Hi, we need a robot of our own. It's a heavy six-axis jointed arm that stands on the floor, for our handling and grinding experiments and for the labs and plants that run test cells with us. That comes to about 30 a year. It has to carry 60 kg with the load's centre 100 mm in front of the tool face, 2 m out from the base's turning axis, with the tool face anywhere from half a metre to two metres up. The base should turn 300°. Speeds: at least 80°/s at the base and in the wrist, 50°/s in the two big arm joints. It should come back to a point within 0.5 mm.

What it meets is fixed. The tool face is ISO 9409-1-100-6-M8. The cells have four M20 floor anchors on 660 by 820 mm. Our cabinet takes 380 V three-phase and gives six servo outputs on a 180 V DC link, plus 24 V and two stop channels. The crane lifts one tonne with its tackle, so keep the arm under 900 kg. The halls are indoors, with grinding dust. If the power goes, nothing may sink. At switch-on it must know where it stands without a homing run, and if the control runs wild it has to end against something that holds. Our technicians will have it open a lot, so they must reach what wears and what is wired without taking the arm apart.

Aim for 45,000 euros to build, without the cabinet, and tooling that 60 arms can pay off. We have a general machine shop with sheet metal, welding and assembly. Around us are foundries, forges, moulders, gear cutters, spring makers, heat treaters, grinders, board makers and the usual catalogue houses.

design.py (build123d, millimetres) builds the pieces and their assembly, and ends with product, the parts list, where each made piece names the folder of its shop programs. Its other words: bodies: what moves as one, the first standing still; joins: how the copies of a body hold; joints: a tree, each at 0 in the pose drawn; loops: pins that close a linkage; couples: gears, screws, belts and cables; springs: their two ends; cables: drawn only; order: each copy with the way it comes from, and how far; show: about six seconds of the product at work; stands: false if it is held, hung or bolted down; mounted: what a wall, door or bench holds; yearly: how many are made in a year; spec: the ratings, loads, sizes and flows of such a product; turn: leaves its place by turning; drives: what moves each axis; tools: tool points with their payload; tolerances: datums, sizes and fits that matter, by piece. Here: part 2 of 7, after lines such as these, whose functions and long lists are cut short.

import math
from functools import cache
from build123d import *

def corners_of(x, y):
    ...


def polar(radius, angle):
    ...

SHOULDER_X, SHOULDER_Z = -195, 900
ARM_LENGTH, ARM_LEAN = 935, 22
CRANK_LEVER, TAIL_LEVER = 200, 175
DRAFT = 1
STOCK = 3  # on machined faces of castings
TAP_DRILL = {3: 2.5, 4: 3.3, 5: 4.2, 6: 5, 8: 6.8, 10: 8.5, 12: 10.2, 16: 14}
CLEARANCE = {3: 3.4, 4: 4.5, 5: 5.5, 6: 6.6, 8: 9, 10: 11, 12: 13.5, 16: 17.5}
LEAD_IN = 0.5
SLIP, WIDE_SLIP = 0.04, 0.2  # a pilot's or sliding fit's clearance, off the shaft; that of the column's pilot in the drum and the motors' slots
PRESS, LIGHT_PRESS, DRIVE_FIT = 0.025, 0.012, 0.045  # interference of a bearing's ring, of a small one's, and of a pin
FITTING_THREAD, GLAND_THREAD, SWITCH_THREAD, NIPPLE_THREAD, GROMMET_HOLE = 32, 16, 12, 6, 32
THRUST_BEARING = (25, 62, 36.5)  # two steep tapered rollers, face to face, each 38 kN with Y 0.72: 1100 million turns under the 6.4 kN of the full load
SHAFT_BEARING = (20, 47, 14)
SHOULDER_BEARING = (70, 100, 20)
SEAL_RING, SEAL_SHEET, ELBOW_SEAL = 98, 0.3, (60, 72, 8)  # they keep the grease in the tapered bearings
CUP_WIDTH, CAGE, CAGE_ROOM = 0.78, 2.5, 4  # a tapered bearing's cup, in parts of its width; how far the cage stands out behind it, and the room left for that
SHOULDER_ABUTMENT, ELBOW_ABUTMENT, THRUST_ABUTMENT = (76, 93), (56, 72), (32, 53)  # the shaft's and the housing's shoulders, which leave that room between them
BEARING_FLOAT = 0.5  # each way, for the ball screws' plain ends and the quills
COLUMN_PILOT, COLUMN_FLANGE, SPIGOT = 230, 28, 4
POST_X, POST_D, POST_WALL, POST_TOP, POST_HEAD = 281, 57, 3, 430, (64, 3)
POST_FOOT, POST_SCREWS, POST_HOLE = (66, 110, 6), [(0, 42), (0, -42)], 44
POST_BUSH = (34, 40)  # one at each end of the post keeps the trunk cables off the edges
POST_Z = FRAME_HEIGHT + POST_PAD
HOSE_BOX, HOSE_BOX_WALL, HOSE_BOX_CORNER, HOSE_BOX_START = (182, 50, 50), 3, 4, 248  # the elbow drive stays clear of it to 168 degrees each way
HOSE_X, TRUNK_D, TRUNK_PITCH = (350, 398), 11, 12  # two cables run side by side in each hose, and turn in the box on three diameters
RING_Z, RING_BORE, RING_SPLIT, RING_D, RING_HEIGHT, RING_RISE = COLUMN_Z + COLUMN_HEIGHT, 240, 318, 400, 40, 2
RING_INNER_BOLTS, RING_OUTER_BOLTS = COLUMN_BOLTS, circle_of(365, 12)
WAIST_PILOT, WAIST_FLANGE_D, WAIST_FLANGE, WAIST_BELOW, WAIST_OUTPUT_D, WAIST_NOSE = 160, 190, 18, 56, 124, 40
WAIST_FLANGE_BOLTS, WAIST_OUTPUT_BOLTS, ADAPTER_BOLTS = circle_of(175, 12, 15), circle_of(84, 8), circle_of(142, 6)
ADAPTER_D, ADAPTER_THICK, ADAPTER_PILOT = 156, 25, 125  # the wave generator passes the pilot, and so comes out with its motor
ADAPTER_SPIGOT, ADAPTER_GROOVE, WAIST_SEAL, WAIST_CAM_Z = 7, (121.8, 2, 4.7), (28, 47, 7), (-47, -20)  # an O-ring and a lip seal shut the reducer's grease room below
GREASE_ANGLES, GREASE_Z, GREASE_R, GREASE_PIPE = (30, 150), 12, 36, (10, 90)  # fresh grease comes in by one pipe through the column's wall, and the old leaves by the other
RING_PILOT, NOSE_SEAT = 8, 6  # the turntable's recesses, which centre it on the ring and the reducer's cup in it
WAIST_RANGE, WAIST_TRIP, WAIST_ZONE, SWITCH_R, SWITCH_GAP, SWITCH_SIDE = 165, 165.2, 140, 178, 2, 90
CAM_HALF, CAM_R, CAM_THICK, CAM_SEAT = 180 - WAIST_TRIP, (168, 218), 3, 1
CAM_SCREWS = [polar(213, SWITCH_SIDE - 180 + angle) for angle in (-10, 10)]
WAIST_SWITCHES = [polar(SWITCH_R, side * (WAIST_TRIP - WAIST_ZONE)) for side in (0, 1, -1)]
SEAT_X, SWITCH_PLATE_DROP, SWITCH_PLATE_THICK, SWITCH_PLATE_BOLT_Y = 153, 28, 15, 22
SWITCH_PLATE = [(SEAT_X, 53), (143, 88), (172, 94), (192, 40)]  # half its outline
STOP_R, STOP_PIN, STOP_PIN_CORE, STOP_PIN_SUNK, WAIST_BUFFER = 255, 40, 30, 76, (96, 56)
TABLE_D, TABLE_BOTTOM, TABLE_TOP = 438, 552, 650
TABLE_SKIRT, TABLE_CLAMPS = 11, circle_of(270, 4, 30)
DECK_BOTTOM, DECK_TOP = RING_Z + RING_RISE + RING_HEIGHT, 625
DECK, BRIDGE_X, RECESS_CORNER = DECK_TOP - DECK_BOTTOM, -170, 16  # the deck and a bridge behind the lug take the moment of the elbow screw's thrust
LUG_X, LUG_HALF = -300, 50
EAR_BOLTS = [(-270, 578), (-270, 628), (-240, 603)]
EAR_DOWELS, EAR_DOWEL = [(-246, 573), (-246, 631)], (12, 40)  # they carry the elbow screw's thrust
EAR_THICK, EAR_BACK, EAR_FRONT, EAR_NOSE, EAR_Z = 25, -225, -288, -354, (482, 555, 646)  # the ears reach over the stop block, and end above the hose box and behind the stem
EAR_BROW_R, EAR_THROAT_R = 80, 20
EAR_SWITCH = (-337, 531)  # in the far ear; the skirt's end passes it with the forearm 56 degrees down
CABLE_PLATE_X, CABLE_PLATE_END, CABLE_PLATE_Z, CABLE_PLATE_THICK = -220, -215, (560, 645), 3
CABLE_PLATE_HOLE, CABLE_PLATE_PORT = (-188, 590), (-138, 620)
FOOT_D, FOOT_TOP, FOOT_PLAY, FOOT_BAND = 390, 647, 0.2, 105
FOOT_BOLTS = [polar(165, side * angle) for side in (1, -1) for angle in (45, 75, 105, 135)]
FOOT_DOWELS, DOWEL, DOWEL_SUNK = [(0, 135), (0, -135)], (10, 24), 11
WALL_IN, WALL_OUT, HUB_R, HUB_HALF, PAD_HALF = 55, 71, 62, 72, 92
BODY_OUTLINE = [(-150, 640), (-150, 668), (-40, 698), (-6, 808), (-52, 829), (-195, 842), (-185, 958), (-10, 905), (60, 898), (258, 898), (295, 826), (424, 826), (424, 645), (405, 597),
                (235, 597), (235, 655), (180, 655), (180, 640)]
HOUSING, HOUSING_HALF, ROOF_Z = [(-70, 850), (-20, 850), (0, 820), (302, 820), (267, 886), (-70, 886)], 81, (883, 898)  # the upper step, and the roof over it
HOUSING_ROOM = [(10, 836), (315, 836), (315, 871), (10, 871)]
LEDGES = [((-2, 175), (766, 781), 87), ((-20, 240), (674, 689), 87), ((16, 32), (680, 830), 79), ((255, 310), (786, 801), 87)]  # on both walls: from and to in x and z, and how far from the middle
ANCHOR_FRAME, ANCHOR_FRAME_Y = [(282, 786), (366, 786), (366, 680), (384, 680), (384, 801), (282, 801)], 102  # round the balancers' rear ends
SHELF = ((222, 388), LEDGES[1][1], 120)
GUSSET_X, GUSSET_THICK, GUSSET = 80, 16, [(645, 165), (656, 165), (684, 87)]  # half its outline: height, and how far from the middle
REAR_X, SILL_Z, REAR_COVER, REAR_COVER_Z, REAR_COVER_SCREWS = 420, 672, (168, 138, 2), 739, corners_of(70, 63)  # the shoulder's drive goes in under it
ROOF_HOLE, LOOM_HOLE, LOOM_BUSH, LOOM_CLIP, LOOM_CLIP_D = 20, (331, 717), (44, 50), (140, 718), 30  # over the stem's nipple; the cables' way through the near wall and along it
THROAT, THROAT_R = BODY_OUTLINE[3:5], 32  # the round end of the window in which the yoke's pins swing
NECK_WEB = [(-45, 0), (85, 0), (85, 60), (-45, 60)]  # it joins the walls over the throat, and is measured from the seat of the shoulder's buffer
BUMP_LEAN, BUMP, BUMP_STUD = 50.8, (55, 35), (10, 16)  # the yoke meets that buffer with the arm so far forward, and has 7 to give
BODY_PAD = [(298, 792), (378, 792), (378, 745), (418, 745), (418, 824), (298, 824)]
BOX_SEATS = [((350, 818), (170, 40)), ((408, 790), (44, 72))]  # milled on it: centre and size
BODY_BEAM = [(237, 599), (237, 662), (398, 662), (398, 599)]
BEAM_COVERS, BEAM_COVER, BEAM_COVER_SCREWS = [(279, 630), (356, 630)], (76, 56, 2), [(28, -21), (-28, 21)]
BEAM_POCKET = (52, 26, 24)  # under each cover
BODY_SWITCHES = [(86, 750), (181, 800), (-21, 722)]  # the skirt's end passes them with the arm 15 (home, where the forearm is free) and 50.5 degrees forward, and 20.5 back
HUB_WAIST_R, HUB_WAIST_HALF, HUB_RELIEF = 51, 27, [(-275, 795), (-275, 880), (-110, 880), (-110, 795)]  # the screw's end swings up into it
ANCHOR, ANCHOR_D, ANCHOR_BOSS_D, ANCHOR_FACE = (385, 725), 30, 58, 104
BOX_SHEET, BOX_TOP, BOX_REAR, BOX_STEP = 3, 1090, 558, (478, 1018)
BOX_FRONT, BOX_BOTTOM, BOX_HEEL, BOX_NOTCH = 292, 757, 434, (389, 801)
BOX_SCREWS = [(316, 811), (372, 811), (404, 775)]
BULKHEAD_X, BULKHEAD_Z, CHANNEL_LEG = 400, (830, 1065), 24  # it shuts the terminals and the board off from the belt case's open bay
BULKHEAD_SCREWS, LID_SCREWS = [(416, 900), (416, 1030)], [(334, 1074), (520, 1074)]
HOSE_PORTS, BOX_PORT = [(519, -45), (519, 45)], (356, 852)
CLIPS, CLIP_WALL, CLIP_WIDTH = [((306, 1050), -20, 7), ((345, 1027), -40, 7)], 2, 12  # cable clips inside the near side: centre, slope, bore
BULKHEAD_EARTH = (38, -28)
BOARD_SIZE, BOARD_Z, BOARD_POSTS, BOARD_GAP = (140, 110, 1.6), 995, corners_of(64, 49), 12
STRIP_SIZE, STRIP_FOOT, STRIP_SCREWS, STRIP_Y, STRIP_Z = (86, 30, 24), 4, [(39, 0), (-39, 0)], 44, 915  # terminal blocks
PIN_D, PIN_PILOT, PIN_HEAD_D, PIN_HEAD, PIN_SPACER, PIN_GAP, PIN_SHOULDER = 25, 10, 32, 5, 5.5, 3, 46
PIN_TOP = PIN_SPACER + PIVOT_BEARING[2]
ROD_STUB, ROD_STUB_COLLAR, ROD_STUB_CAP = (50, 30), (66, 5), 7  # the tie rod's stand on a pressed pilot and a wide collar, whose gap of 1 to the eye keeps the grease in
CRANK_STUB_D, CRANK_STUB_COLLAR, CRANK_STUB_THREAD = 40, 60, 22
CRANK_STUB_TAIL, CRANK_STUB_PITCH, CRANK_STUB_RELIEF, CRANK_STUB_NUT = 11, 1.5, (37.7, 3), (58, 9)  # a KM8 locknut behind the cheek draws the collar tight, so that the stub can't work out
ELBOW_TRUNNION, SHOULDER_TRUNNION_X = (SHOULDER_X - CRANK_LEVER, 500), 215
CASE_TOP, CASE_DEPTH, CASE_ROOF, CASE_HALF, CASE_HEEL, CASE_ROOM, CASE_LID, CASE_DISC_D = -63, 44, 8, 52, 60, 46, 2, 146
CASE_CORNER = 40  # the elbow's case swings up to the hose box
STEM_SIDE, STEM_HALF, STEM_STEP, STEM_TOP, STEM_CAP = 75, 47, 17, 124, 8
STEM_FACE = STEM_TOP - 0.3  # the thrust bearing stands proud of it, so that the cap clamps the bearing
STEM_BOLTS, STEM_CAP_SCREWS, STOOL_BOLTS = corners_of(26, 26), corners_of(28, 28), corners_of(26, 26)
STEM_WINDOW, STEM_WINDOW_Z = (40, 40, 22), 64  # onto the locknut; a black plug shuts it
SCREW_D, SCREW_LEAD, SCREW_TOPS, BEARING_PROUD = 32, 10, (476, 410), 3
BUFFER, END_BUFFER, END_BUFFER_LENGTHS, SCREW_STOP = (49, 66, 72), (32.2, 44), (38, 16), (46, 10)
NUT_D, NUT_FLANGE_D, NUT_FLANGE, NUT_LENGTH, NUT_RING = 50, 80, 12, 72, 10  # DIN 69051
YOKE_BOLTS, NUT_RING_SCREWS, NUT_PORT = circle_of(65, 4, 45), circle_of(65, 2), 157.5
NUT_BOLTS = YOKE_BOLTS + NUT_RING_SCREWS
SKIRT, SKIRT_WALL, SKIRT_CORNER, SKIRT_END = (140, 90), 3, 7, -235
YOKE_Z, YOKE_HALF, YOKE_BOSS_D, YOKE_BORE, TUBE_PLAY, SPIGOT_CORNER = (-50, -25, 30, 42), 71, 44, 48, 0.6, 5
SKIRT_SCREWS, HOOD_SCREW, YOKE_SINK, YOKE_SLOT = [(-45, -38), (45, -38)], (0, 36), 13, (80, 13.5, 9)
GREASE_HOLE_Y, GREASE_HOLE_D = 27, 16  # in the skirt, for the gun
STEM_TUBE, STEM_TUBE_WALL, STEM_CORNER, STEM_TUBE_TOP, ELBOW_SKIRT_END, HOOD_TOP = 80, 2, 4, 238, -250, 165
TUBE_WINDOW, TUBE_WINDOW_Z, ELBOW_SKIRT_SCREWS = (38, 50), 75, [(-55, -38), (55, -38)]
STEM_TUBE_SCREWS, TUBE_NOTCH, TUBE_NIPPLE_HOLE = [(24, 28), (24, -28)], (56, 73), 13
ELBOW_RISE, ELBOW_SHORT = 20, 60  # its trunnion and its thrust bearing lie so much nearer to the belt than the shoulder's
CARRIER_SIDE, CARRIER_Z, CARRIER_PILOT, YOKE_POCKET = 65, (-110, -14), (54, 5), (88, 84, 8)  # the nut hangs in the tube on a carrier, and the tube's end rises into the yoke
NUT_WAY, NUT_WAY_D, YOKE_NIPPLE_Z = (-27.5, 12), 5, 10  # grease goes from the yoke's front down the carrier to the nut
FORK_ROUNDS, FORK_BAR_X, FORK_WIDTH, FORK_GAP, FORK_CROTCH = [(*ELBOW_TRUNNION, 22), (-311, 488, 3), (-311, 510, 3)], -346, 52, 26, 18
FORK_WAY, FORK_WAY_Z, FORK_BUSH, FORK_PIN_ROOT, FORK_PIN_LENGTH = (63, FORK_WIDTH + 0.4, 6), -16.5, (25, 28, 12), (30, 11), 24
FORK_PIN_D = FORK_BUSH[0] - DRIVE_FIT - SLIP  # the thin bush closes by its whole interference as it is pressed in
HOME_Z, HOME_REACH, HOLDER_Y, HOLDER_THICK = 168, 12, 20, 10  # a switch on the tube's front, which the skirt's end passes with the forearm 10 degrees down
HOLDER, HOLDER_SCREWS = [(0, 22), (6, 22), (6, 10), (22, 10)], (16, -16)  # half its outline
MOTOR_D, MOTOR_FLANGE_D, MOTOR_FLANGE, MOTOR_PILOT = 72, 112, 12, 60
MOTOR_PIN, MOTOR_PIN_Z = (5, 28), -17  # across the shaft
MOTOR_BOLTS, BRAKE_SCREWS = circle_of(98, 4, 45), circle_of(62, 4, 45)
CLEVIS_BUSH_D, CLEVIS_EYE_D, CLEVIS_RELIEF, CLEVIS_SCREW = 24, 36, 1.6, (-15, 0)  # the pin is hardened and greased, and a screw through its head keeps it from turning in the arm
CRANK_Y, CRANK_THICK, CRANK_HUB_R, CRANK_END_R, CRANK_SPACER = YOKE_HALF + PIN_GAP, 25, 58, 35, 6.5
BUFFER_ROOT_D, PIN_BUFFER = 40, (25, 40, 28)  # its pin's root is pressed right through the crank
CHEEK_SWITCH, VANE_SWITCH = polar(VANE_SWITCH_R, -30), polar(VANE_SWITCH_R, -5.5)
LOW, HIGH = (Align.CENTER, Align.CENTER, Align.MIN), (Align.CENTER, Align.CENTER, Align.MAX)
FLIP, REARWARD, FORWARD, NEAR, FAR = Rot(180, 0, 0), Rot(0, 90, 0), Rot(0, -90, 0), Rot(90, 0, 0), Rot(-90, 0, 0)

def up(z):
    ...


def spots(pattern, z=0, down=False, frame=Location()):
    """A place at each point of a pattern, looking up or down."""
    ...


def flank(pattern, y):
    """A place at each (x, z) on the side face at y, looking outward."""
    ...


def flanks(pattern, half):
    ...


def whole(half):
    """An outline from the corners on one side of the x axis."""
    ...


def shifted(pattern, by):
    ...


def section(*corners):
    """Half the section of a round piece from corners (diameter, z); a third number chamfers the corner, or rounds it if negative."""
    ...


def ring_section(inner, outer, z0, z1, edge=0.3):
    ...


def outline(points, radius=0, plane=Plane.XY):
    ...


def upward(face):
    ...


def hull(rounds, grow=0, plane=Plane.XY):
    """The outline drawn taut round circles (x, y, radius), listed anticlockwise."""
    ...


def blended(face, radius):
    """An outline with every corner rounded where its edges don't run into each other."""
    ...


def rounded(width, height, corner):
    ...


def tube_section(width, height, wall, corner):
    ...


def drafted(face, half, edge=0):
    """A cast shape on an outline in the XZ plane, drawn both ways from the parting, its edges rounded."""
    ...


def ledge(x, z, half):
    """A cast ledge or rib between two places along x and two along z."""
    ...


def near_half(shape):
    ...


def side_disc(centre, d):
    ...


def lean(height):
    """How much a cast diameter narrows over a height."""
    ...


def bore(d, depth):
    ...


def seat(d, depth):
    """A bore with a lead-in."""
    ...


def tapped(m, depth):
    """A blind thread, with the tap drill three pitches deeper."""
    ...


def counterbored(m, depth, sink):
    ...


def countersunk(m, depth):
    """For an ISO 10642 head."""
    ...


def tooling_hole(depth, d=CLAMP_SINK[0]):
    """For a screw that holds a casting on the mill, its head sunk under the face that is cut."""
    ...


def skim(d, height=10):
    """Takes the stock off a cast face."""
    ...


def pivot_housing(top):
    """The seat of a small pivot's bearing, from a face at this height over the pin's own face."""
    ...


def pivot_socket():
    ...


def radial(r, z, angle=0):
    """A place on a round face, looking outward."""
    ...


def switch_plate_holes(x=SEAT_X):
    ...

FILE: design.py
def make_switch_plate():
    """Origin on the waist axis."""
    with BuildPart() as plate:
        extrude(outline(whole(SWITCH_PLATE), 3), SWITCH_PLATE_THICK)
        with Locations(spots(WAIST_SWITCHES, SWITCH_PLATE_THICK)):
            bore(SWITCH_THREAD, SWITCH_PLATE_THICK)
        with Locations(switch_plate_holes(SWITCH_PLATE[-1][0])):
            bore(CLEARANCE[8], SWITCH_PLATE[-1][0] - SEAT_X)
    return plate.part


def make_waist_cam():
    """Origin on the waist axis."""
    inner, outer = CAM_R
    with BuildPart() as cam:
        revolve(Rot(0, 0, SWITCH_SIDE - 180 - CAM_HALF) * ring_section(2 * inner, 2 * outer, 0, CAM_THICK, 0), Axis.Z, 2 * CAM_HALF)
        with Locations(spots(CAM_SCREWS, CAM_THICK)):
            bore(CLEARANCE[4], CAM_THICK)
    return cam.part


def make_post_foot():
    with BuildPart() as foot:
        with BuildSketch():
            RectangleRounded(*POST_FOOT[:2], 10)
            Circle(POST_BUSH[1] / 2, mode=Mode.SUBTRACT)
            with Locations(POST_SCREWS):
                Circle(CLEARANCE[8] / 2, mode=Mode.SUBTRACT)
        extrude(amount=POST_FOOT[2])
    return foot.part


def make_post_head():
    with BuildPart() as head:
        revolve(ring_section(POST_BUSH[1], POST_HEAD[0], 0, POST_HEAD[1], 0), Axis.Z)
    return head.part


POST_LENGTH = POST_TOP - POST_HEAD[1] - POST_Z - POST_FOOT[2]


def make_post():
    with BuildPart() as post:
        revolve(ring_section(POST_D - 2 * POST_WALL, POST_D, 0, POST_LENGTH, 0), Axis.Z)
    return post.part


def make_hose_box():
    """Origin on the waist axis, at the box's middle height."""
    length, width, height = HOSE_BOX
    with BuildPart() as box:
        extrude(Plane.YZ.offset(HOSE_BOX_START) * tube_section(width, height, HOSE_BOX_WALL, HOSE_BOX_CORNER), length)
        with Locations(spots([(POST_X, 0)], -height / 2, True)):
            bore(POST_BUSH[1], HOSE_BOX_WALL)
        with Locations(spots([(x, 0) for x in HOSE_X], -height / 2, True)):
            bore(FITTING_THREAD + 0.5, HOSE_BOX_WALL)
    return box.part


ADAPTER_TOP = ADAPTER_THICK + ADAPTER_SPIGOT
ADAPTER_PIN_HOLES = [radial(ADAPTER_D / 2, -MOTOR_PIN_Z, angle) for angle in (90, 270)]
GREASE_PORTS, GREASE_WAYS = [radial(ADAPTER_D / 2, GREASE_Z, angle) for angle in GREASE_ANGLES], spots([polar(GREASE_R, angle) for angle in GREASE_ANGLES], ADAPTER_TOP)


def make_motor_adapter():  # the floor of the reducer's grease room
    face, top, pilot, (groove, low, high), (_, seal, width) = ADAPTER_THICK, ADAPTER_TOP, ADAPTER_PILOT - SLIP, ADAPTER_GROOVE, WAIST_SEAL
    with BuildPart() as adapter:
        revolve(section((MOTOR_PILOT, 0, LEAD_IN), (ADAPTER_D, 0, 1), (ADAPTER_D, face, 1), (pilot, face), (pilot, face + low), (groove, face + low), (groove, face + high), (pilot, face + high), (pilot, top, LEAD_IN),
                        (seal, top, LEAD_IN), (seal, top - width), (40, top - width), (40, SPIGOT), (MOTOR_PILOT, SPIGOT)), Axis.Z)
        with Locations(spots(MOTOR_BOLTS, down=True)):
            tapped(6, 16)
        with Locations(spots(ADAPTER_BOLTS, down=True)):
            bore(CLEARANCE[6], face)
        with Locations(ADAPTER_PIN_HOLES):
            bore(8, ADAPTER_D / 2)  # for the pin of the wave generator, under the seal
        with Locations(GREASE_PORTS):
            bore(NIPPLE_THREAD, 9)
            bore(TAP_DRILL[NIPPLE_THREAD], ADAPTER_D / 2 - GREASE_R + 4)
        with Locations(GREASE_WAYS):
            bore(4, top - GREASE_Z)
    return adapter.part


# Turntable and body, about the waist axis at the floor

@cache
def turntable_outside():
    recess = FOOT_D - 2 * STOCK
    with BuildPart() as table:
        revolve(section((0, TABLE_BOTTOM), (TABLE_D, TABLE_BOTTOM), (TABLE_D - lean(TABLE_TOP - TABLE_BOTTOM), TABLE_TOP, -5), (recess + 1, TABLE_TOP), (recess, DECK_TOP + STOCK, -3), (0, DECK_TOP + STOCK)), Axis.Z)
        with BuildSketch(Plane.XY.offset(TABLE_BOTTOM)):
            with Locations(((LUG_X - RING_D / 2) / 2, 0)):
                RectangleRounded(-LUG_X - RING_D / 2, 2 * (LUG_HALF + STOCK + 1), 4)
        extrude(amount=TABLE_TOP - 4 - TABLE_BOTTOM, taper=DRAFT)
        with BuildSketch(Plane.XY.offset(DECK_TOP)):
            Circle(FOOT_D / 2 + STOCK)
            with Locations((BRIDGE_X + STOCK + 0.5, 0)):
                Rectangle(FOOT_D, TABLE_D, align=(Align.MAX, Align.CENTER), mode=Mode.INTERSECT)
        extrude(amount=TABLE_TOP - DECK_TOP, taper=DRAFT)
    return table.part


@cache
def turntable_room():
    skirt, face, relief, pilot = TABLE_D - 2 * TABLE_SKIRT, DECK_BOTTOM - STOCK, DECK_BOTTOM + 4, RING_D - 2 * STOCK
    with BuildPart() as room:
        revolve(section((0, face), (WAIST_OUTPUT_D + 2, face, -3), (WAIST_OUTPUT_D + 14, relief, -4), (RING_SPLIT + 6, relief, -4), (RING_SPLIT + 18, face, -3), (pilot, face, -2),
                        (pilot, DECK_BOTTOM - RING_PILOT), (skirt - 3, DECK_BOTTOM - RING_PILOT, -4), (skirt, TABLE_BOTTOM), (skirt - 4, TABLE_BOTTOM - 30), (0, TABLE_BOTTOM - 30)), Axis.Z)
        with Locations(STOP_PIN_PLACE):  # the stop pin's seat has a core of its own
            add(Solid.revolve(section((0, 30), (STOP_PIN_CORE, 30), (STOP_PIN_CORE + 3, 0), (STOP_PIN_CORE, STOCK - STOP_PIN_SUNK, -3), (0, STOCK - STOP_PIN_SUNK)), 360, Axis.Z))
    return room.part


LUG_RELIEF, LUG_CUTTER = -224, 20
STOP_PIN_PLACE, CAM_Z = Pos(-STOP_R, 0, TABLE_BOTTOM) * FLIP, TABLE_BOTTOM + CAM_SEAT
CAM_SEAT_PLACE, CAM_SEAT_SIZE = Pos(*polar(TABLE_D / 2 - 9, SWITCH_SIDE - 180), CAM_Z), (180, 20)
BRIDGE_BOLTS, DECK_BOLTS = [p for p in RING_OUTER_BOLTS if p[0] < BRIDGE_X], [p for p in RING_OUTER_BOLTS + WAIST_OUTPUT_BOLTS if p[0] > BRIDGE_X]


def table_recess(inset=0):
    """The seat of the body's foot, on the deck."""
    with BuildSketch() as recess:
        Circle(FOOT_D / 2 - inset)
        with Locations((BRIDGE_X + inset, 0)):
            Rectangle(FOOT_D, TABLE_D, align=(Align.MAX, Align.CENTER), mode=Mode.SUBTRACT)
        fillet(recess.vertices().group_by(Axis.X)[0], max(RECESS_CORNER - inset, 2))
    return up(DECK_TOP) * recess.face()


def make_turntable():
    with BuildPart() as table:
        add(turntable_outside())
        add(turntable_room(), mode=Mode.SUBTRACT)
        extrude(table_recess(), TABLE_TOP - DECK_TOP, dir=(0, 0, 1), mode=Mode.SUBTRACT)
        with Locations(spots(BRIDGE_BOLTS, TABLE_TOP)):
            counterbored(12, TABLE_TOP - DECK_BOTTOM, TABLE_TOP - DECK_TOP + 13)
        with Locations((0, 0, DECK_TOP)):
            with Locations(DECK_BOLTS):
                counterbored(12, DECK, 13)
            with Locations(FOOT_BOLTS):
                bore(12, DECK)
            with Locations(FOOT_DOWELS):
                bore(DOWEL[0], DOWEL_SUNK)
            with Locations(TABLE_CLAMPS):
                tooling_hole(DECK, 20)
        with Locations(Pos(0, 0, DECK_BOTTOM - RING_PILOT) * FLIP):
            seat(RING_D, RING_PILOT)
        with Locations(Pos(0, 0, DECK_BOTTOM) * FLIP):
            seat(WAIST_NOSE, NOSE_SEAT)
        with Locations(CAM_SEAT_PLACE):
            Box(*CAM_SEAT_SIZE, CAM_SEAT, align=HIGH, mode=Mode.SUBTRACT)
        with Locations(spots(CAM_SCREWS, CAM_Z, True)):
            tapped(4, 10)
        with BuildSketch(Plane.XY.offset(TABLE_BOTTOM)):
            with Locations([(LUG_X, side * (LUG_HALF + LUG_CUTTER / 2)) for side in (1, -1)]):
                SlotCenterToCenter(2 * (LUG_RELIEF - LUG_X), LUG_CUTTER)
        extrude(amount=TABLE_TOP - TABLE_BOTTOM, mode=Mode.SUBTRACT)
        with Locations(flanks(EAR_BOLTS, LUG_HALF)):
            tapped(12, 25)
        with Locations(flanks(EAR_DOWELS, LUG_HALF)):
            bore(EAR_DOWEL[0], EAR_DOWEL[1] / 2 + 1)
        with Locations(STOP_PIN_PLACE):
            seat(STOP_PIN, STOP_PIN_SUNK)
            bore(12, TABLE_TOP - TABLE_BOTTOM)  # to drive the pin out
    return table.part


def ear_outline():
    bottom, throat, top = EAR_Z
    with BuildSketch() as sketch:
        Polygon((EAR_NOSE, bottom), (EAR_FRONT, bottom), (EAR_FRONT, throat), (EAR_BACK, throat), (EAR_BACK, top), (EAR_NOSE, top), align=None)
        for corner, radius in (((EAR_NOSE, top), EAR_BROW_R), ((EAR_FRONT, throat), EAR_THROAT_R)):
            fillet(sketch.vertices().sort_by_distance(corner)[0], radius)
    return blended(sketch.face(), 8)


def make_ear(side):
    """Lies as cut, its outer face up; side -1 is the near one."""
    with BuildPart() as ear:
        extrude(ear_outline(), EAR_THICK, dir=(0, 0, 1))
        with Locations(spots(EAR_BOLTS, EAR_THICK)):
            bore(CLEARANCE[12], EAR_THICK)
        with Locations(spots(EAR_DOWELS, EAR_THICK)):
            bore(EAR_DOWEL[0], EAR_THICK)
        if side > 0:
            with Locations(spots([EAR_SWITCH], EAR_THICK)):
                bore(SWITCH_THREAD, EAR_THICK)
            mirror(about=Plane.XZ, mode=Mode.REPLACE)
    return ear.part


def make_near_ear():
    return make_ear(-1)


def make_far_ear():
    return make_ear(1)


def make_trunnion_fork():  # its bar is welded between the ears, on a block as wide as the lug
    x, z = ELBOW_TRUNNION
    with BuildPart() as fork:
        extrude(hull(FORK_ROUNDS, 0, Plane.XZ), LUG_HALF, both=True)
        with Locations([(FORK_BAR_X, side * (FORK_WIDTH + LUG_HALF) / 2, z) for side in (1, -1)]):
            Box(STEM_TUBE, LUG_HALF, STEM_TUBE, align=(Align.MAX, Align.CENTER, Align.CENTER), mode=Mode.SUBTRACT)
        with Locations((x + FORK_CROTCH, 0, z)):
            Box(STEM_TUBE, FORK_GAP, STEM_TUBE, align=(Align.MAX, Align.CENTER, Align.CENTER), mode=Mode.SUBTRACT)
        with Locations(flanks([ELBOW_TRUNNION], FORK_WIDTH / 2)):
            seat(FORK_BUSH[1], FORK_WIDTH / 2)
    return fork.part


def bent(path, thick, radius, plane=Plane.XY):
    """The section of a bent sheet, from the corners of its middle line."""
    with BuildSketch() as sketch:
        with BuildLine():
            FilletPolyline(*path, radius=radius + thick / 2)
            offset(amount=thick / 2, side=Side.BOTH, kind=Kind.ARC)
        make_face()
        for end, inner in ((path[0], path[1]), (path[-1], path[-2])):
            with Locations(Location(end, math.degrees(math.atan2(end[1] - inner[1], end[0] - inner[0])))):
                Rectangle(thick, 1.2 * thick, align=(Align.MIN, Align.CENTER), mode=Mode.SUBTRACT)
    return plane * upward(sketch.face())


CABLE_PLATE_Y = -(LUG_HALF + EAR_THICK + CABLE_PLATE_THICK / 2)
CABLE_PLATE_PATH = [(EAR_FRONT, CABLE_PLATE_Y), (CABLE_PLATE_X, CABLE_PLATE_Y), (CABLE_PLATE_X, CABLE_PLATE_END)]


def make_cable_plate():
    low, high = CABLE_PLATE_Z
    with BuildPart() as plate:
        extrude(bent(CABLE_PLATE_PATH, CABLE_PLATE_THICK, CABLE_PLATE_THICK, Plane.XY.offset(low)), high - low)
        with Locations(flank(EAR_BOLTS, CABLE_PLATE_Y - CABLE_PLATE_THICK)):
            bore(CLEARANCE[12], 2 * CABLE_PLATE_THICK)
        with Locations(Pos(CABLE_PLATE_X + CABLE_PLATE_THICK, *CABLE_PLATE_HOLE) * REARWARD):
            bore(FITTING_THREAD + 0.5, 2 * CABLE_PLATE_THICK)
        with Locations(Pos(CABLE_PLATE_X + CABLE_PLATE_THICK, *CABLE_PLATE_PORT) * REARWARD):
            bore(GROMMET_HOLE, 2 * CABLE_PLATE_THICK)
    return plate.part


TAIL_PIN, BUMP_PIN = (shifted([polar(TAIL_LEVER, angle - 90)], (SHOULDER_X, SHOULDER_Z))[0] for angle in (ARM_LEAN, BUMP_LEAN))
SHOULDER, SHOULDER_TRUNNION = (SHOULDER_X, SHOULDER_Z), (SHOULDER_TRUNNION_X, TAIL_PIN[1])
TRUNNION_FACE, TRUNNION_BOSS_D = STEM_HALF + 29, 78
BODY_VANE_SWITCH = shifted([VANE_SWITCH], SHOULDER)
HUB_SEAT = SHOULDER_BEARING[2] + SEAL_SHEET
BEAM_FACES = flank(BEAM_COVERS, -PAD_HALF)
BEAM_SCREWS = [place for face in BEAM_FACES for place in spots(BEAM_COVER_SCREWS, frame=face)]
BUMP_TILT = math.degrees(math.atan2(BUMP_PIN[1] - TAIL_PIN[1], SHOULDER_TRUNNION_X - BUMP_PIN[0]))
BUMP_SEAT = Pos(BUMP_PIN[0], 0, BUMP_PIN[1]) * Rot(0, BUMP_TILT, 0) * up(SKIRT[0] / 2 + BUMP[1])
BUMP_HOLE = BUMP_SEAT * up(22)
HUB_NIPPLE = Pos(SHOULDER_X, 15, SHOULDER_Z) * Rot(0, -45, 0) * up(HUB_R + 2)
REAR_FACE, ROOF_FACE = Pos(REAR_X, 0, REAR_COVER_Z) * REARWARD, Pos(SHOULDER_TRUNNION_X - STEM_TOP + THRUST_BEARING[2] / 2, 0, ROOF_Z[1])
LOOM_FACE, LOOM_CLIP_PLACE = flank([LOOM_HOLE], -WALL_OUT)[0], flank([LOOM_CLIP], -WALL_OUT)[0] * Rot(0, 0, 180)
LOOM_CLIP_SCREW = LOOM_CLIP_PLACE * Pos(0, -LOOM_CLIP_D / 2 - 6)
FOOT_CUTTER = 20
FOOT_SEATS = [(-FOOT_D / 2, GUSSET_X - FOOT_CUTTER), (GUSSET_X + FOOT_CUTTER, FOOT_D / 2)]  # the bolts' seats run up to the gussets

def body_outline():
    with BuildSketch() as sketch:
        Polygon(*BODY_OUTLINE, align=None)
        corners = lambda points: sketch.vertices().filter_by(lambda v: any(math.dist((v.X, v.Y), point) < 0.01 for point in points))
        fillet(corners(THROAT), THROAT_R)
        fillet(corners(BODY_OUTLINE), 7)
    return Plane.XZ * upward(sketch.face())


@cache
def body_outside():
    with BuildPart() as body:
        add(drafted(body_outline(), WALL_OUT, 3))
        add(drafted(outline(HOUSING, 8, Plane.XZ), HOUSING_HALF, 5))
        add([ledge(*sizes) for sizes in LEDGES])
        add([near_half(shape) for shape in (ledge(*SHELF), drafted(outline(ANCHOR_FRAME, 6, Plane.XZ), ANCHOR_FRAME_Y, 2), drafted(side_disc(ANCHOR, ANCHOR_BOSS_D), ANCHOR_FACE + STOCK))])
        with BuildPart(mode=Mode.PRIVATE) as gussets:
            extrude(outline(whole(GUSSET), 0, Plane.ZY), FOOT_D, both=True)
            add(ledge((GUSSET_X - GUSSET_THICK / 2, GUSSET_X + GUSSET_THICK / 2), (DECK_TOP, SHOULDER_Z), FOOT_D / 2 - 20), mode=Mode.INTERSECT)
        add(gussets.part)
        add(drafted(side_disc(SHOULDER, 2 * HUB_R + 4), HUB_HALF + STOCK))
        add(drafted(side_disc(SHOULDER_TRUNNION, TRUNNION_BOSS_D + 3), TRUNNION_FACE + STOCK))
        add(drafted(outline(BODY_PAD, 8, Plane.XZ), PAD_HALF + STOCK))
        add(drafted(outline(BODY_BEAM, 8, Plane.XZ), PAD_HALF, 3))
        with BuildSketch(*BEAM_FACES):
            RectangleRounded(*BEAM_POCKET[:2], 8)
        extrude(amount=-BEAM_POCKET[2], taper=5, mode=Mode.SUBTRACT)
        with BuildPart(mode=Mode.PRIVATE) as foot:
            with Locations((0, 0, DECK_TOP - 10)):
                Cylinder(FOOT_D / 2 + STOCK, 50, align=LOW)
            add(drafted(outline([(BRIDGE_X + 3, DECK_TOP - STOCK - 3.5), (220, DECK_TOP - STOCK - 3.5), (220, FOOT_TOP + STOCK + 2), (BRIDGE_X + 3, FOOT_TOP + STOCK + 2)], 0, Plane.XZ), 200), mode=Mode.INTERSECT)
        add(foot.part)
    return body.part


@cache
def body_room():
    """The room between the walls, with the core's prints all round them."""
    around = [(-185, FOOT_TOP), (-185, 800), (-150, 800), (-150, 985), (-30, 985), (-30, 902), (40, ROOF_Z[0]), (285, ROOF_Z[0]), (285, 930), (455, 930), (455, SILL_Z), (404, SILL_Z), (394, 612),
              (250, 612), (250, 668), (205, 668), (205, FOOT_TOP)]
    with BuildPart() as room:
        add(drafted(outline(around, 6, Plane.XZ), WALL_IN, 4))
        add(drafted(outline(HOUSING_ROOM, 6, Plane.XZ), HOUSING_HALF - WALL_OUT + WALL_IN, 4))
        add(ledge((REAR_X - 10, REAR_X + 45), [REAR_COVER_Z + side * (REAR_COVER[0] / 2 + 4) for side in (-1, 1)], WALL_OUT + 2.5).split(Plane.YZ.offset(REAR_X)))  # the rear cover's seat
        extrude(BUMP_SEAT * outline(NECK_WEB, 5, Plane.XZ), WALL_OUT, both=True, mode=Mode.SUBTRACT)
        with Locations(flanks([SHOULDER], WALL_OUT)):
            Cylinder(HUB_R + 4, 2 * WALL_OUT, align=HIGH, mode=Mode.SUBTRACT)
        with Locations(flanks([SHOULDER_TRUNNION], STEM_HALF + PIN_GAP)):
            Cone(TRUNNION_BOSS_D / 2 - 4, TRUNNION_BOSS_D / 2 + 6, 10, align=LOW, mode=Mode.SUBTRACT)
        add(drafted(side_disc(SHOULDER_TRUNNION, PIN_SHOULDER - 4), TRUNNION_FACE + 30))
        add(drafted(outline(HUB_RELIEF, 6, Plane.XZ), HUB_WAIST_HALF, 4))
        with Locations(flank([SHOULDER], WALL_OUT)):
            Cylinder(HUB_WAIST_R, 2 * WALL_OUT, align=HIGH, mode=Mode.SUBTRACT)
    return room.part


@cache
def body_hub_room():
    with BuildPart() as room:
        add(drafted(side_disc(SHOULDER, SHOULDER_BEARING[1] - 12), HUB_HALF + 30))
    return room.part


def make_body():
    with BuildPart() as body:
        add(body_outside())
        add([body_room(), body_hub_room()], mode=Mode.SUBTRACT)
        revolve(section((0, DECK_TOP), (FOOT_D - FOOT_PLAY, DECK_TOP, 1), (FOOT_D - FOOT_PLAY, TABLE_TOP + 4), (FOOT_D + 50, TABLE_TOP + 4), (FOOT_D + 50, DECK_TOP - 12), (0, DECK_TOP - 12)), Axis.Z, mode=Mode.SUBTRACT)
        for start, end in FOOT_SEATS:
            with BuildSketch(*flanks([((start + end) / 2, FOOT_TOP + FOOT_CUTTER / 2)], FOOT_BAND)):
                SlotCenterToCenter(end - start, FOOT_CUTTER)
            extrude(amount=FOOT_D / 2, mode=Mode.SUBTRACT)
        with Locations(spots(FOOT_BOLTS, FOOT_TOP)):
            bore(CLEARANCE[12], 30)
        with Locations(spots(FOOT_DOWELS, FOOT_TOP)):
            bore(DOWEL[0], 30)
        with Locations(flanks([SHOULDER], HUB_HALF)):
            skim(2 * HUB_R + 10)
            seat(SHOULDER_BEARING[1] - PRESS, HUB_SEAT)
            bore(SHOULDER_ABUTMENT[1], HUB_SEAT + CAGE_ROOM + 1)
        with Locations(flanks([SHOULDER_TRUNNION], TRUNNION_FACE)):
            skim(TRUNNION_BOSS_D + 10)
            pivot_housing(TRUNNION_FACE - STEM_HALF)
        for centre, size in BOX_SEATS:
            with BuildSketch(*flanks([centre], PAD_HALF)):
                RectangleRounded(*size, 9)
            extrude(amount=ANCHOR_FACE - PAD_HALF, mode=Mode.SUBTRACT)
        with Locations(flanks(BOX_SCREWS, PAD_HALF)):
            tapped(8, 16)
        with Locations(BEAM_SCREWS + spots(REAR_COVER_SCREWS, frame=REAR_FACE)):
            tapped(4, 10)
        with Locations(flank([ANCHOR], -ANCHOR_FACE)):
            skim(ANCHOR_BOSS_D)
            seat(ANCHOR_D, ANCHOR_FACE - WALL_IN + 5)
        with Locations(ROOF_FACE):
            bore(ROOF_HOLE, ROOF_Z[1] - ROOF_Z[0] + 1)
        with Locations(LOOM_FACE):
            bore(LOOM_BUSH[1], WALL_OUT - WALL_IN + 1)
        with Locations(LOOM_CLIP_SCREW):
            tapped(3, 8)
        with Locations(flank(BODY_SWITCHES + BODY_VANE_SWITCH, WALL_OUT)):
            bore(SWITCH_THREAD, WALL_OUT - WALL_IN + 1)
        with Locations(HUB_NIPPLE):
            bore(NIPPLE_THREAD, 10)
            bore(TAP_DRILL[NIPPLE_THREAD], 24)
        with Locations(BUMP_HOLE):
            bore(BUMP_STUD[0], 24)
    return body.part


def hatch(size, holes):
    with BuildPart() as plate:
        with BuildSketch():
            RectangleRounded(*size[:2], 5)
            with Locations(holes):
                Circle(CLEARANCE[4] / 2, mode=Mode.SUBTRACT)
        extrude(amount=size[2])
    return plate.part


def make_beam_cover():
    return hatch(BEAM_COVER, BEAM_COVER_SCREWS)


def make_rear_cover():
    return hatch(REAR_COVER, REAR_COVER_SCREWS)


# Rear box

BOX_SIDE = [(BOX_FRONT, BOX_TOP), (BOX_FRONT, BOX_NOTCH[1]), BOX_NOTCH, (BOX_NOTCH[0], BOX_BOTTOM), (BOX_HEEL, BOX_BOTTOM), BOX_STEP, (BOX_REAR, BOX_STEP[1]), (BOX_REAR, BOX_TOP)]
BOX_FLOOR = BULKHEAD_Z[0] - BOX_SHEET / 2
BOX_BACK_PATH = [(BOX_REAR - 2.5, BOX_TOP - 1), (BOX_REAR - 2.5, BOX_STEP[1] + 2.5), (BOX_STEP[0] - 3, BOX_STEP[1] + 2.5), (BOX_HEEL + 9, BOX_FLOOR), (BULKHEAD_X, BOX_FLOOR)]
LID_LENGTH, BULKHEAD_LENGTH = BOX_REAR - BOX_FRONT - 5, BULKHEAD_Z[1] - BULKHEAD_Z[0]
CHANNEL_PATH = [(side * (PAD_HALF - BOX_SHEET / 2 - 0.02), z) for side, z in ((-1, -CHANNEL_LEG), (-1, -BOX_SHEET / 2), (1, -BOX_SHEET / 2), (1, -CHANNEL_LEG))]
LID_HOLES = [(x - BOX_FRONT, z - BOX_TOP) for x, z in LID_SCREWS]
BULKHEAD_HOLES = [(z - BULKHEAD_Z[0], BULKHEAD_X - x) for x, z in BULKHEAD_SCREWS]
BULKHEAD_POSTS = [(BOARD_Z - BULKHEAD_Z[0] + z, y) for y, z in BOARD_POSTS]
BULKHEAD_PORTS = [(22, y) for y in (-56, 0, 56)]
CLIP_SCREWS = [shifted([polar(d / 2 + 6, 90 + slope)], centre)[0] for centre, slope, d in CLIPS]
BULKHEAD_STRIPS = [Pos(STRIP_Z - BULKHEAD_Z[0], y, -BOX_SHEET) * Rot(0, 0, 90) * FLIP for y in (-STRIP_Y, STRIP_Y)]


def make_box_side():
    with BuildPart() as side:
        with BuildSketch():
            add(outline(BOX_SIDE, 3))
            with Locations(BOX_SCREWS):
                Circle(CLEARANCE[8] / 2, mode=Mode.SUBTRACT)
            with Locations(LID_SCREWS, BULKHEAD_SCREWS):
                Circle(CLEARANCE[3] / 2, mode=Mode.SUBTRACT)
            with Locations(CLIP_SCREWS):
                Circle(1.5, mode=Mode.SUBTRACT)
            with Locations(BOX_PORT):
                Circle(GROMMET_HOLE / 2, mode=Mode.SUBTRACT)
        extrude(amount=BOX_SHEET)
    return side.part


def make_box_back():
    with BuildPart() as back:
        extrude(bent(BOX_BACK_PATH, BOX_SHEET, BOX_SHEET, Plane.XZ), PAD_HALF, both=True)
        with Locations(spots(HOSE_PORTS, BOX_STEP[1] + 6)):
            bore(FITTING_THREAD + 0.5, 8)
    return back.part


def channel(length, holes):
    """A U of sheet along x, its back at z = 0, tapped in both legs."""
    with BuildPart() as u:
        extrude(bent(CHANNEL_PATH, BOX_SHEET, BOX_SHEET, Plane.YZ), length)
        with Locations(flanks(holes, PAD_HALF)):
            bore(3, 5)
    return u.part


def make_box_lid():
    return channel(LID_LENGTH, LID_HOLES)


def make_bulkhead():
    with BuildPart() as bulkhead:
        add(channel(BULKHEAD_LENGTH, BULKHEAD_HOLES))
        with Locations(BULKHEAD_POSTS):
            bore(4.2, BOX_SHEET)
        with Locations(BULKHEAD_PORTS):
            bore(GROMMET_HOLE, BOX_SHEET)
        with Locations([place for strip in BULKHEAD_STRIPS for place in spots(STRIP_SCREWS, frame=strip)]):
            bore(3, BOX_SHEET)
        with Locations(BULKHEAD_EARTH):
            bore(CLEARANCE[5], BOX_SHEET)
    return bulkhead.part


def make_junction_board():
    with BuildPart() as board:
        with BuildSketch():
            Rectangle(*BOARD_SIZE[:2])
            with Locations(BOARD_POSTS):
                Circle(1.6, mode=Mode.SUBTRACT)
        extrude(amount=BOARD_SIZE[2])
    return board.part


# Small pivots

def make_pivot_pin():
    top = PIN_TOP + PIN_HEAD
    with BuildPart() as pin:
        revolve(section((0, -PIN_PILOT), (PIN_D, -PIN_PILOT, LEAD_IN), (PIN_D, PIN_TOP), (PIN_HEAD_D, PIN_TOP), (PIN_HEAD_D, top, LEAD_IN), (0, top)), Axis.Z)
        with Locations((0, 0, top)):
            countersunk(10, top + PIN_PILOT)
    return pin.part


def spacer(inner, outer, length):
    with BuildPart() as ring:
        revolve(ring_section(inner, outer, 0, length), Axis.Z)
    return ring.part


def make_pivot_spacer():
    return spacer(PIN_D + 0.1, PIN_HEAD_D, PIN_SPACER)


ROD_STUB_FACE, ROD_STUB_TOP = PIN_GAP - 1 - ROD_STUB_COLLAR[1], PIN_TOP - 0.5
CRANK_STUB_ROOT, CRANK_STUB_END = CRANK_THICK - 1, -CRANK_THICK - CRANK_STUB_TAIL
CRANK_STUB_RUN_OUT = -CRANK_STUB_ROOT - CRANK_STUB_RELIEF[1]


def stub_section(root, length, face, collar, hole, tail=()):
    """Tail: the corners of what lies beyond the pressed root, up to its lead-in."""
    d, top = root + DRIVE_FIT, ROD_STUB_TOP
    end = [*tail, (d, face - length + 1)] if tail else [(hole, face - length), (d, face - length, 1)]
    return section(*end, (d, face), (collar, face), (collar, PIN_GAP - 1, LEAD_IN), (PIN_HEAD_D, PIN_GAP - 1), (PIN_HEAD_D, PIN_SPACER), (PIN_D, PIN_SPACER),
                   (PIN_D, top, LEAD_IN), (hole, top))


def make_rod_stub():
    with BuildPart() as stub:
        revolve(stub_section(*ROD_STUB, ROD_STUB_FACE, ROD_STUB_COLLAR[0], CLEARANCE[10]), Axis.Z)
    return stub.part


def make_crank_stub():
    """Its tail is threaded M40 x 1.5."""
    d, neck = CRANK_STUB_D, CRANK_STUB_RELIEF[0]
    tail = [(0, CRANK_STUB_END), (d, CRANK_STUB_END, 1), (d, CRANK_STUB_RUN_OUT), (neck, CRANK_STUB_RUN_OUT), (neck, -CRANK_STUB_ROOT), (d - 0.3, -CRANK_STUB_ROOT)]
    with BuildPart() as stub:
        revolve(stub_section(d, CRANK_STUB_ROOT, 0, CRANK_STUB_COLLAR, 0, tail), Axis.Z)
        with Locations((0, 0, ROD_STUB_TOP)):
            tapped(10, CRANK_STUB_THREAD)
    return stub.part


def make_rod_stub_cap():
    with BuildPart() as cap:
        revolve(section((0, 0), (PIN_HEAD_D, 0, LEAD_IN), (PIN_HEAD_D, ROD_STUB_CAP, LEAD_IN), (0, ROD_STUB_CAP)), Axis.Z)
        with Locations((0, 0, ROD_STUB_CAP)):
            countersunk(10, ROD_STUB_CAP)
    return cap.part


def make_buffer_pin():
    root, (d, _, length) = BUFFER_ROOT_D + DRIVE_FIT, PIN_BUFFER
    with BuildPart() as pin:
        revolve(section((0, -CRANK_THICK), (root, -CRANK_THICK, 1), (root, 0, LEAD_IN), (d + 2, 0), (d, 1), (d, length + 1, 1), (0, length + 1)), Axis.Z)
    return pin.part


# Screw drives

STEM_WINDOW_FACE = Pos(0, -STEM_SIDE / 2, STEM_WINDOW_Z) * NEAR
THRUST_Z = STEM_TOP - THRUST_BEARING[2]
THRUST_NUT_Z = THRUST_Z - SEAL_SHEET - PIN_SPACER
STEM_NIPPLE = Pos(-STEM_SIDE / 2, 0, STEM_TOP - THRUST_BEARING[2] / 2) * FORWARD  # it feeds the ring between the two cups


def make_stem():
    with BuildPart() as stem:
        with Locations((0, 0, CASE_TOP)):
            Box(STEM_SIDE, 2 * STEM_HALF, STEM_STEP - CASE_TOP, align=LOW)
            Box(STEM_SIDE, STEM_SIDE, STEM_FACE - CASE_TOP, align=LOW)
        with Locations((0, 0, STEM_FACE)):
            seat(THRUST_BEARING[1], THRUST_BEARING[2] + STEM_FACE - STEM_TOP)
            bore(THRUST_ABUTMENT[1], STEM_FACE - THRUST_NUT_Z + 12)
            bore(24, STEM_TOP - CASE_TOP)
            with Locations(STEM_CAP_SCREWS):
                tapped(6, 14)
        with Locations(Pos(0, 0, CASE_TOP) * FLIP):
            seat(SHAFT_BEARING[1], SHAFT_BEARING[2] - BEARING_PROUD + BEARING_FLOAT)
            bore(38, SHAFT_BEARING[2])
            with Locations(STEM_BOLTS):
                tapped(8, 16)
        with Locations(flanks([(0, 0)], STEM_HALF)):
            pivot_socket()
        extrude(STEM_WINDOW_FACE * rounded(*STEM_WINDOW[:2], 6), -STEM_WINDOW[2], mode=Mode.SUBTRACT)
        with Locations(STEM_NIPPLE):
            bore(NIPPLE_THREAD, 8)
    return stem.part


ELBOW_STEM_FACE, ELBOW_STEM_BOLTS, ELBOW_NIPPLE = STEM_FACE - ELBOW_SHORT, corners_of(29, 15), up(-ELBOW_SHORT) * STEM_NIPPLE
STEM_FRONT, FORK_PINS = Pos(-STEM_SIDE / 2, 0, 0) * FORWARD, flanks([(0, -ELBOW_RISE)], STEM_SIDE / 2)
TUBE_FRONT, TUBE_X = STEM_FRONT * up(STEM_TUBE_WALL), (STEM_TUBE - STEM_SIDE) / 2 - STEM_TUBE_WALL  # the tube's front wall lies on the stem
TUBE_WINDOW_FACE, TUBE_NOTCH_FACE = Pos(TUBE_X, -STEM_TUBE / 2, TUBE_WINDOW_Z) * NEAR, Pos(TUBE_X + STEM_TUBE / 2, 0, CASE_TOP) * REARWARD
HOLDER_HOLES = spots([(HOME_Z + z, HOLDER_Y - HOLDER_THICK / 2) for z in HOLDER_SCREWS], frame=TUBE_FRONT)


def make_elbow_stem():  # inside the stem's tube
    with BuildPart() as stem:
        extrude(up(CASE_TOP) * rounded(STEM_SIDE, STEM_SIDE, STEM_CORNER), ELBOW_STEM_FACE - CASE_TOP)
        extrude(STEM_FRONT * Pos(FORK_WAY_Z, 0) * rounded(*FORK_WAY), -STEM_SIDE, mode=Mode.SUBTRACT)
        with Locations((0, 0, ELBOW_STEM_FACE)):
            seat(THRUST_BEARING[1], THRUST_BEARING[2] + STEM_FACE - STEM_TOP)
            bore(THRUST_ABUTMENT[1], ELBOW_STEM_FACE - FORK_WAY_Z - FORK_WAY[0] / 2 + 1)
            with Locations(STEM_CAP_SCREWS):
                tapped(6, 14)
        with Locations(Pos(0, 0, CASE_TOP) * FLIP):
            seat(SHAFT_BEARING[1], SHAFT_BEARING[2] - BEARING_PROUD + BEARING_FLOAT)
            bore(38, FORK_WAY_Z - CASE_TOP)
            with Locations(ELBOW_STEM_BOLTS):
                bore(8, FORK_WAY_Z - CASE_TOP)
        with Locations(FORK_PINS):
            seat(FORK_PIN_ROOT[0], STEM_SIDE / 2)
        with Locations(spots(STEM_TUBE_SCREWS, frame=STEM_FRONT)):
            tapped(4, 10)
        with Locations(ELBOW_NIPPLE):
            bore(NIPPLE_THREAD, 8)
    return stem.part


def trunnion_pin_blank(stock=0):
    (root, length), d, end = FORK_PIN_ROOT, FORK_PIN_D + stock, -FORK_PIN_LENGTH
    relief = [(FORK_BUSH[0] - 1, z) for z in (-length - CLEVIS_RELIEF, -length)]
    with BuildPart() as blank:
        revolve(section((0, end), (d, end, 1 + stock / 2), (d, relief[0][1]), *relief, (root + DRIVE_FIT + stock, -length, LEAD_IN + stock / 2), (root + DRIVE_FIT + stock, 0, LEAD_IN + stock / 2), (0, 0)), Axis.Z)
        tapped(8, 12)  # for a puller
    return blank.part


def make_trunnion_pin():  # pressed in flush; the stem's tube covers it
    return trunnion_pin_blank()


def make_stem_tube():
    with BuildPart() as tube:
        extrude(Pos(TUBE_X, 0, CASE_TOP) * tube_section(STEM_TUBE, STEM_TUBE, STEM_TUBE_WALL, STEM_CORNER), STEM_TUBE_TOP - CASE_TOP)
        extrude(TUBE_WINDOW_FACE * rounded(*TUBE_WINDOW, 6), -STEM_TUBE_WALL, mode=Mode.SUBTRACT)
        extrude(TUBE_NOTCH_FACE * rounded(2 * TUBE_NOTCH[1], TUBE_NOTCH[0], 6), -STEM_TUBE_WALL, mode=Mode.SUBTRACT)
        with Locations(spots(STEM_TUBE_SCREWS, frame=TUBE_FRONT)):
            bore(CLEARANCE[4], STEM_TUBE_WALL)
        with Locations(ELBOW_NIPPLE * up(STEM_TUBE_WALL)):
            bore(TUBE_NIPPLE_HOLE, STEM_TUBE_WALL)
        with Locations(HOLDER_HOLES):
            bore(3, STEM_TUBE_WALL)
    return tube.part


HOLDER_SEATS = [Pos(HOLDER[1][0], y, HOLDER_THICK / 2) * REARWARD for y in HOLDER_SCREWS]


def make_switch_holder():
    with BuildPart() as holder:
        extrude(outline(whole(HOLDER), 1), HOLDER_THICK)
        with Locations((HOME_REACH, 0, HOLDER_THICK)):
            bore(SWITCH_THREAD, HOLDER_THICK)
        with Locations(HOLDER_SEATS):
            bore(CLEARANCE[3], HOLDER[1][0])
    return holder.part


def make_nut_carrier():
    (low, high), (d, height) = CARRIER_Z, CARRIER_PILOT
    with BuildPart() as carrier:
        with Locations((0, 0, low)):
            Box(CARRIER_SIDE, CARRIER_SIDE, high - low, align=LOW)
        revolve(section((0, high), (d - SLIP, high), (d - SLIP, high + height, LEAD_IN), (0, high + height)), Axis.Z)
        with Locations(up(low) * FLIP):
            seat(NUT_D, 11)
            bore(YOKE_BORE, high + height - low)
        with Locations(spots(YOKE_BOLTS, high)):
            bore(CLEARANCE[8], high - low)
        with Locations((*NUT_WAY, high)):
            bore(NUT_WAY_D, high - low)
    return carrier.part


def make_stem_cap():
    with BuildPart() as cap:
        extrude(rounded(STEM_SIDE, STEM_SIDE, 4), STEM_CAP)
        with Locations((0, 0, STEM_CAP)):
            bore(THRUST_ABUTMENT[1], STEM_CAP)
            with Locations(STEM_CAP_SCREWS):
                countersunk(6, STEM_CAP)
    return cap.part


def make_screw_stop():  # keeps the nut on its screw
    d, thick = SCREW_STOP
    with BuildPart() as stop:
        revolve(section((0, 0), (d, 0, LEAD_IN), (d, thick, 2), (0, thick)), Axis.Z)
        with Locations((0, 0, thick)):
            countersunk(12, thick)
    return stop.part


def make_nut_ring():  # two screws hold it behind the ball nut's flange, and it takes the yoke's four
    with BuildPart() as ring:
        revolve(ring_section(NUT_D + 1, NUT_FLANGE_D, 0, NUT_RING, 0), Axis.Z)
        with Locations(spots(NUT_BOLTS, NUT_RING)):
            bore(8, NUT_RING)
    return ring.part


YOKE_SPIGOT = [size - 2 * SKIRT_WALL - TUBE_PLAY for size in SKIRT]


@cache
def yoke_blank():
    bottom, low, high, top = YOKE_Z
    with BuildPart() as yoke:
        extrude(Pos(0, 0, bottom) * rounded(*YOKE_SPIGOT, SPIGOT_CORNER), low - bottom)
        extrude(Pos(0, 0, low) * rounded(*SKIRT, SKIRT_CORNER), high - low)
        extrude(Pos(0, 0, high) * rounded(YOKE_SPIGOT[1], YOKE_SPIGOT[1], SPIGOT_CORNER), top - high)
        Cylinder(YOKE_BOSS_D / 2, 2 * YOKE_HALF, rotation=(90, 0, 0))
        with Locations((0, 0, top)):
            bore(YOKE_BORE, top - bottom)
            with Locations(YOKE_BOLTS):
                counterbored(8, top - bottom, YOKE_SINK)
        with Locations(flanks([(0, 0)], YOKE_HALF)):
            pivot_socket()
    return yoke.part


def make_yoke():
    with BuildPart() as yoke:
        add(yoke_blank())
        with Locations(up(YOKE_Z[0]) * FLIP):
            seat(NUT_D, 11)
        with BuildSketch(Plane.XY.offset(YOKE_Z[0])):  # the heads of the nut ring's screws drop in, and so clock the nut
            SlotOverall(*YOKE_SLOT[:2])
        extrude(amount=YOKE_SLOT[2], mode=Mode.SUBTRACT)
        with Locations(flanks(SKIRT_SCREWS, YOKE_SPIGOT[1] / 2)):
            tapped(5, 10)
    return yoke.part


YOKE_SEAT, YOKE_WAY, YOKE_NIPPLE = up(CARRIER_Z[1]) * FLIP, Pos(*NUT_WAY, CARRIER_Z[1]) * FLIP, Pos(-SKIRT[0] / 2, NUT_WAY[1], YOKE_NIPPLE_Z) * FORWARD


def make_elbow_yoke():
    bottom, low = YOKE_Z[:2]
    with BuildPart() as yoke:
        add(yoke_blank())
        with Locations((0, 0, bottom)):
            Box(YOKE_POCKET[0], SKIRT[1], low - bottom, align=LOW, mode=Mode.SUBTRACT)
        extrude(up(low) * rounded(*YOKE_POCKET), CARRIER_Z[1] - low, mode=Mode.SUBTRACT)
        with Locations(YOKE_SEAT):
            seat(CARRIER_PILOT[0], CARRIER_PILOT[1] + 1)
        with Locations(YOKE_WAY):
            bore(NUT_WAY_D - 1, YOKE_NIPPLE_Z - CARRIER_Z[1] + 4)
        with Locations(YOKE_NIPPLE):
            bore(NIPPLE_THREAD, 8)
            bore(TAP_DRILL[NIPPLE_THREAD], SKIRT[0] / 2 + NUT_WAY[0] + 3)
        with Locations(flanks([*ELBOW_SKIRT_SCREWS, HOOD_SCREW], YOKE_SPIGOT[1] / 2)):
            tapped(5, 10)
    return yoke.part


def sleeve(width, z0, z1, holes):
    with BuildPart() as tube:
        extrude(Pos(0, 0, z0) * tube_section(width, SKIRT[1], SKIRT_WALL, SKIRT_CORNER), z1 - z0)
        with Locations(flanks(holes, SKIRT[1] / 2)):
            bore(CLEARANCE[5], SKIRT_WALL)
    return tube.part


NUT_PORT_Z = YOKE_Z[0] - NUT_FLANGE / 2
GREASE_HOLE = Pos(-SKIRT[0] / 2, GREASE_HOLE_Y, NUT_PORT_Z) * FORWARD


def make_skirt():
    with BuildPart() as skirt:
        add(sleeve(SKIRT[0], SKIRT_END, YOKE_Z[1], SKIRT_SCREWS))
        with Locations(GREASE_HOLE):
            bore(GREASE_HOLE_D, SKIRT_WALL)
    return skirt.part

def make_elbow_skirt():
    return sleeve(SKIRT[0], ELBOW_SKIRT_END, YOKE_Z[1], ELBOW_SKIRT_SCREWS)


def make_hood():
    return sleeve(SKIRT[1], YOKE_Z[2], HOOD_TOP, [HOOD_SCREW])


def case_outline(centres):
    with BuildSketch() as sketch:
        with Locations(((CASE_HEEL - centres) / 2, 0)):
            RectangleRounded(CASE_HEEL + centres, 2 * CASE_HALF, CASE_CORNER)
        with Locations((-centres, 0)):
            Circle(CASE_DISC_D / 2)
        fillet(sketch.vertices().filter_by(lambda v: -centres < v.X < -centres + CASE_DISC_D), 12)
    return sketch.sketch


def lid_screws(centres):
    return [(42, 35), (42, -35), *shifted([polar(62, angle) for angle in (75, 180, 285)], (-centres, 0))]
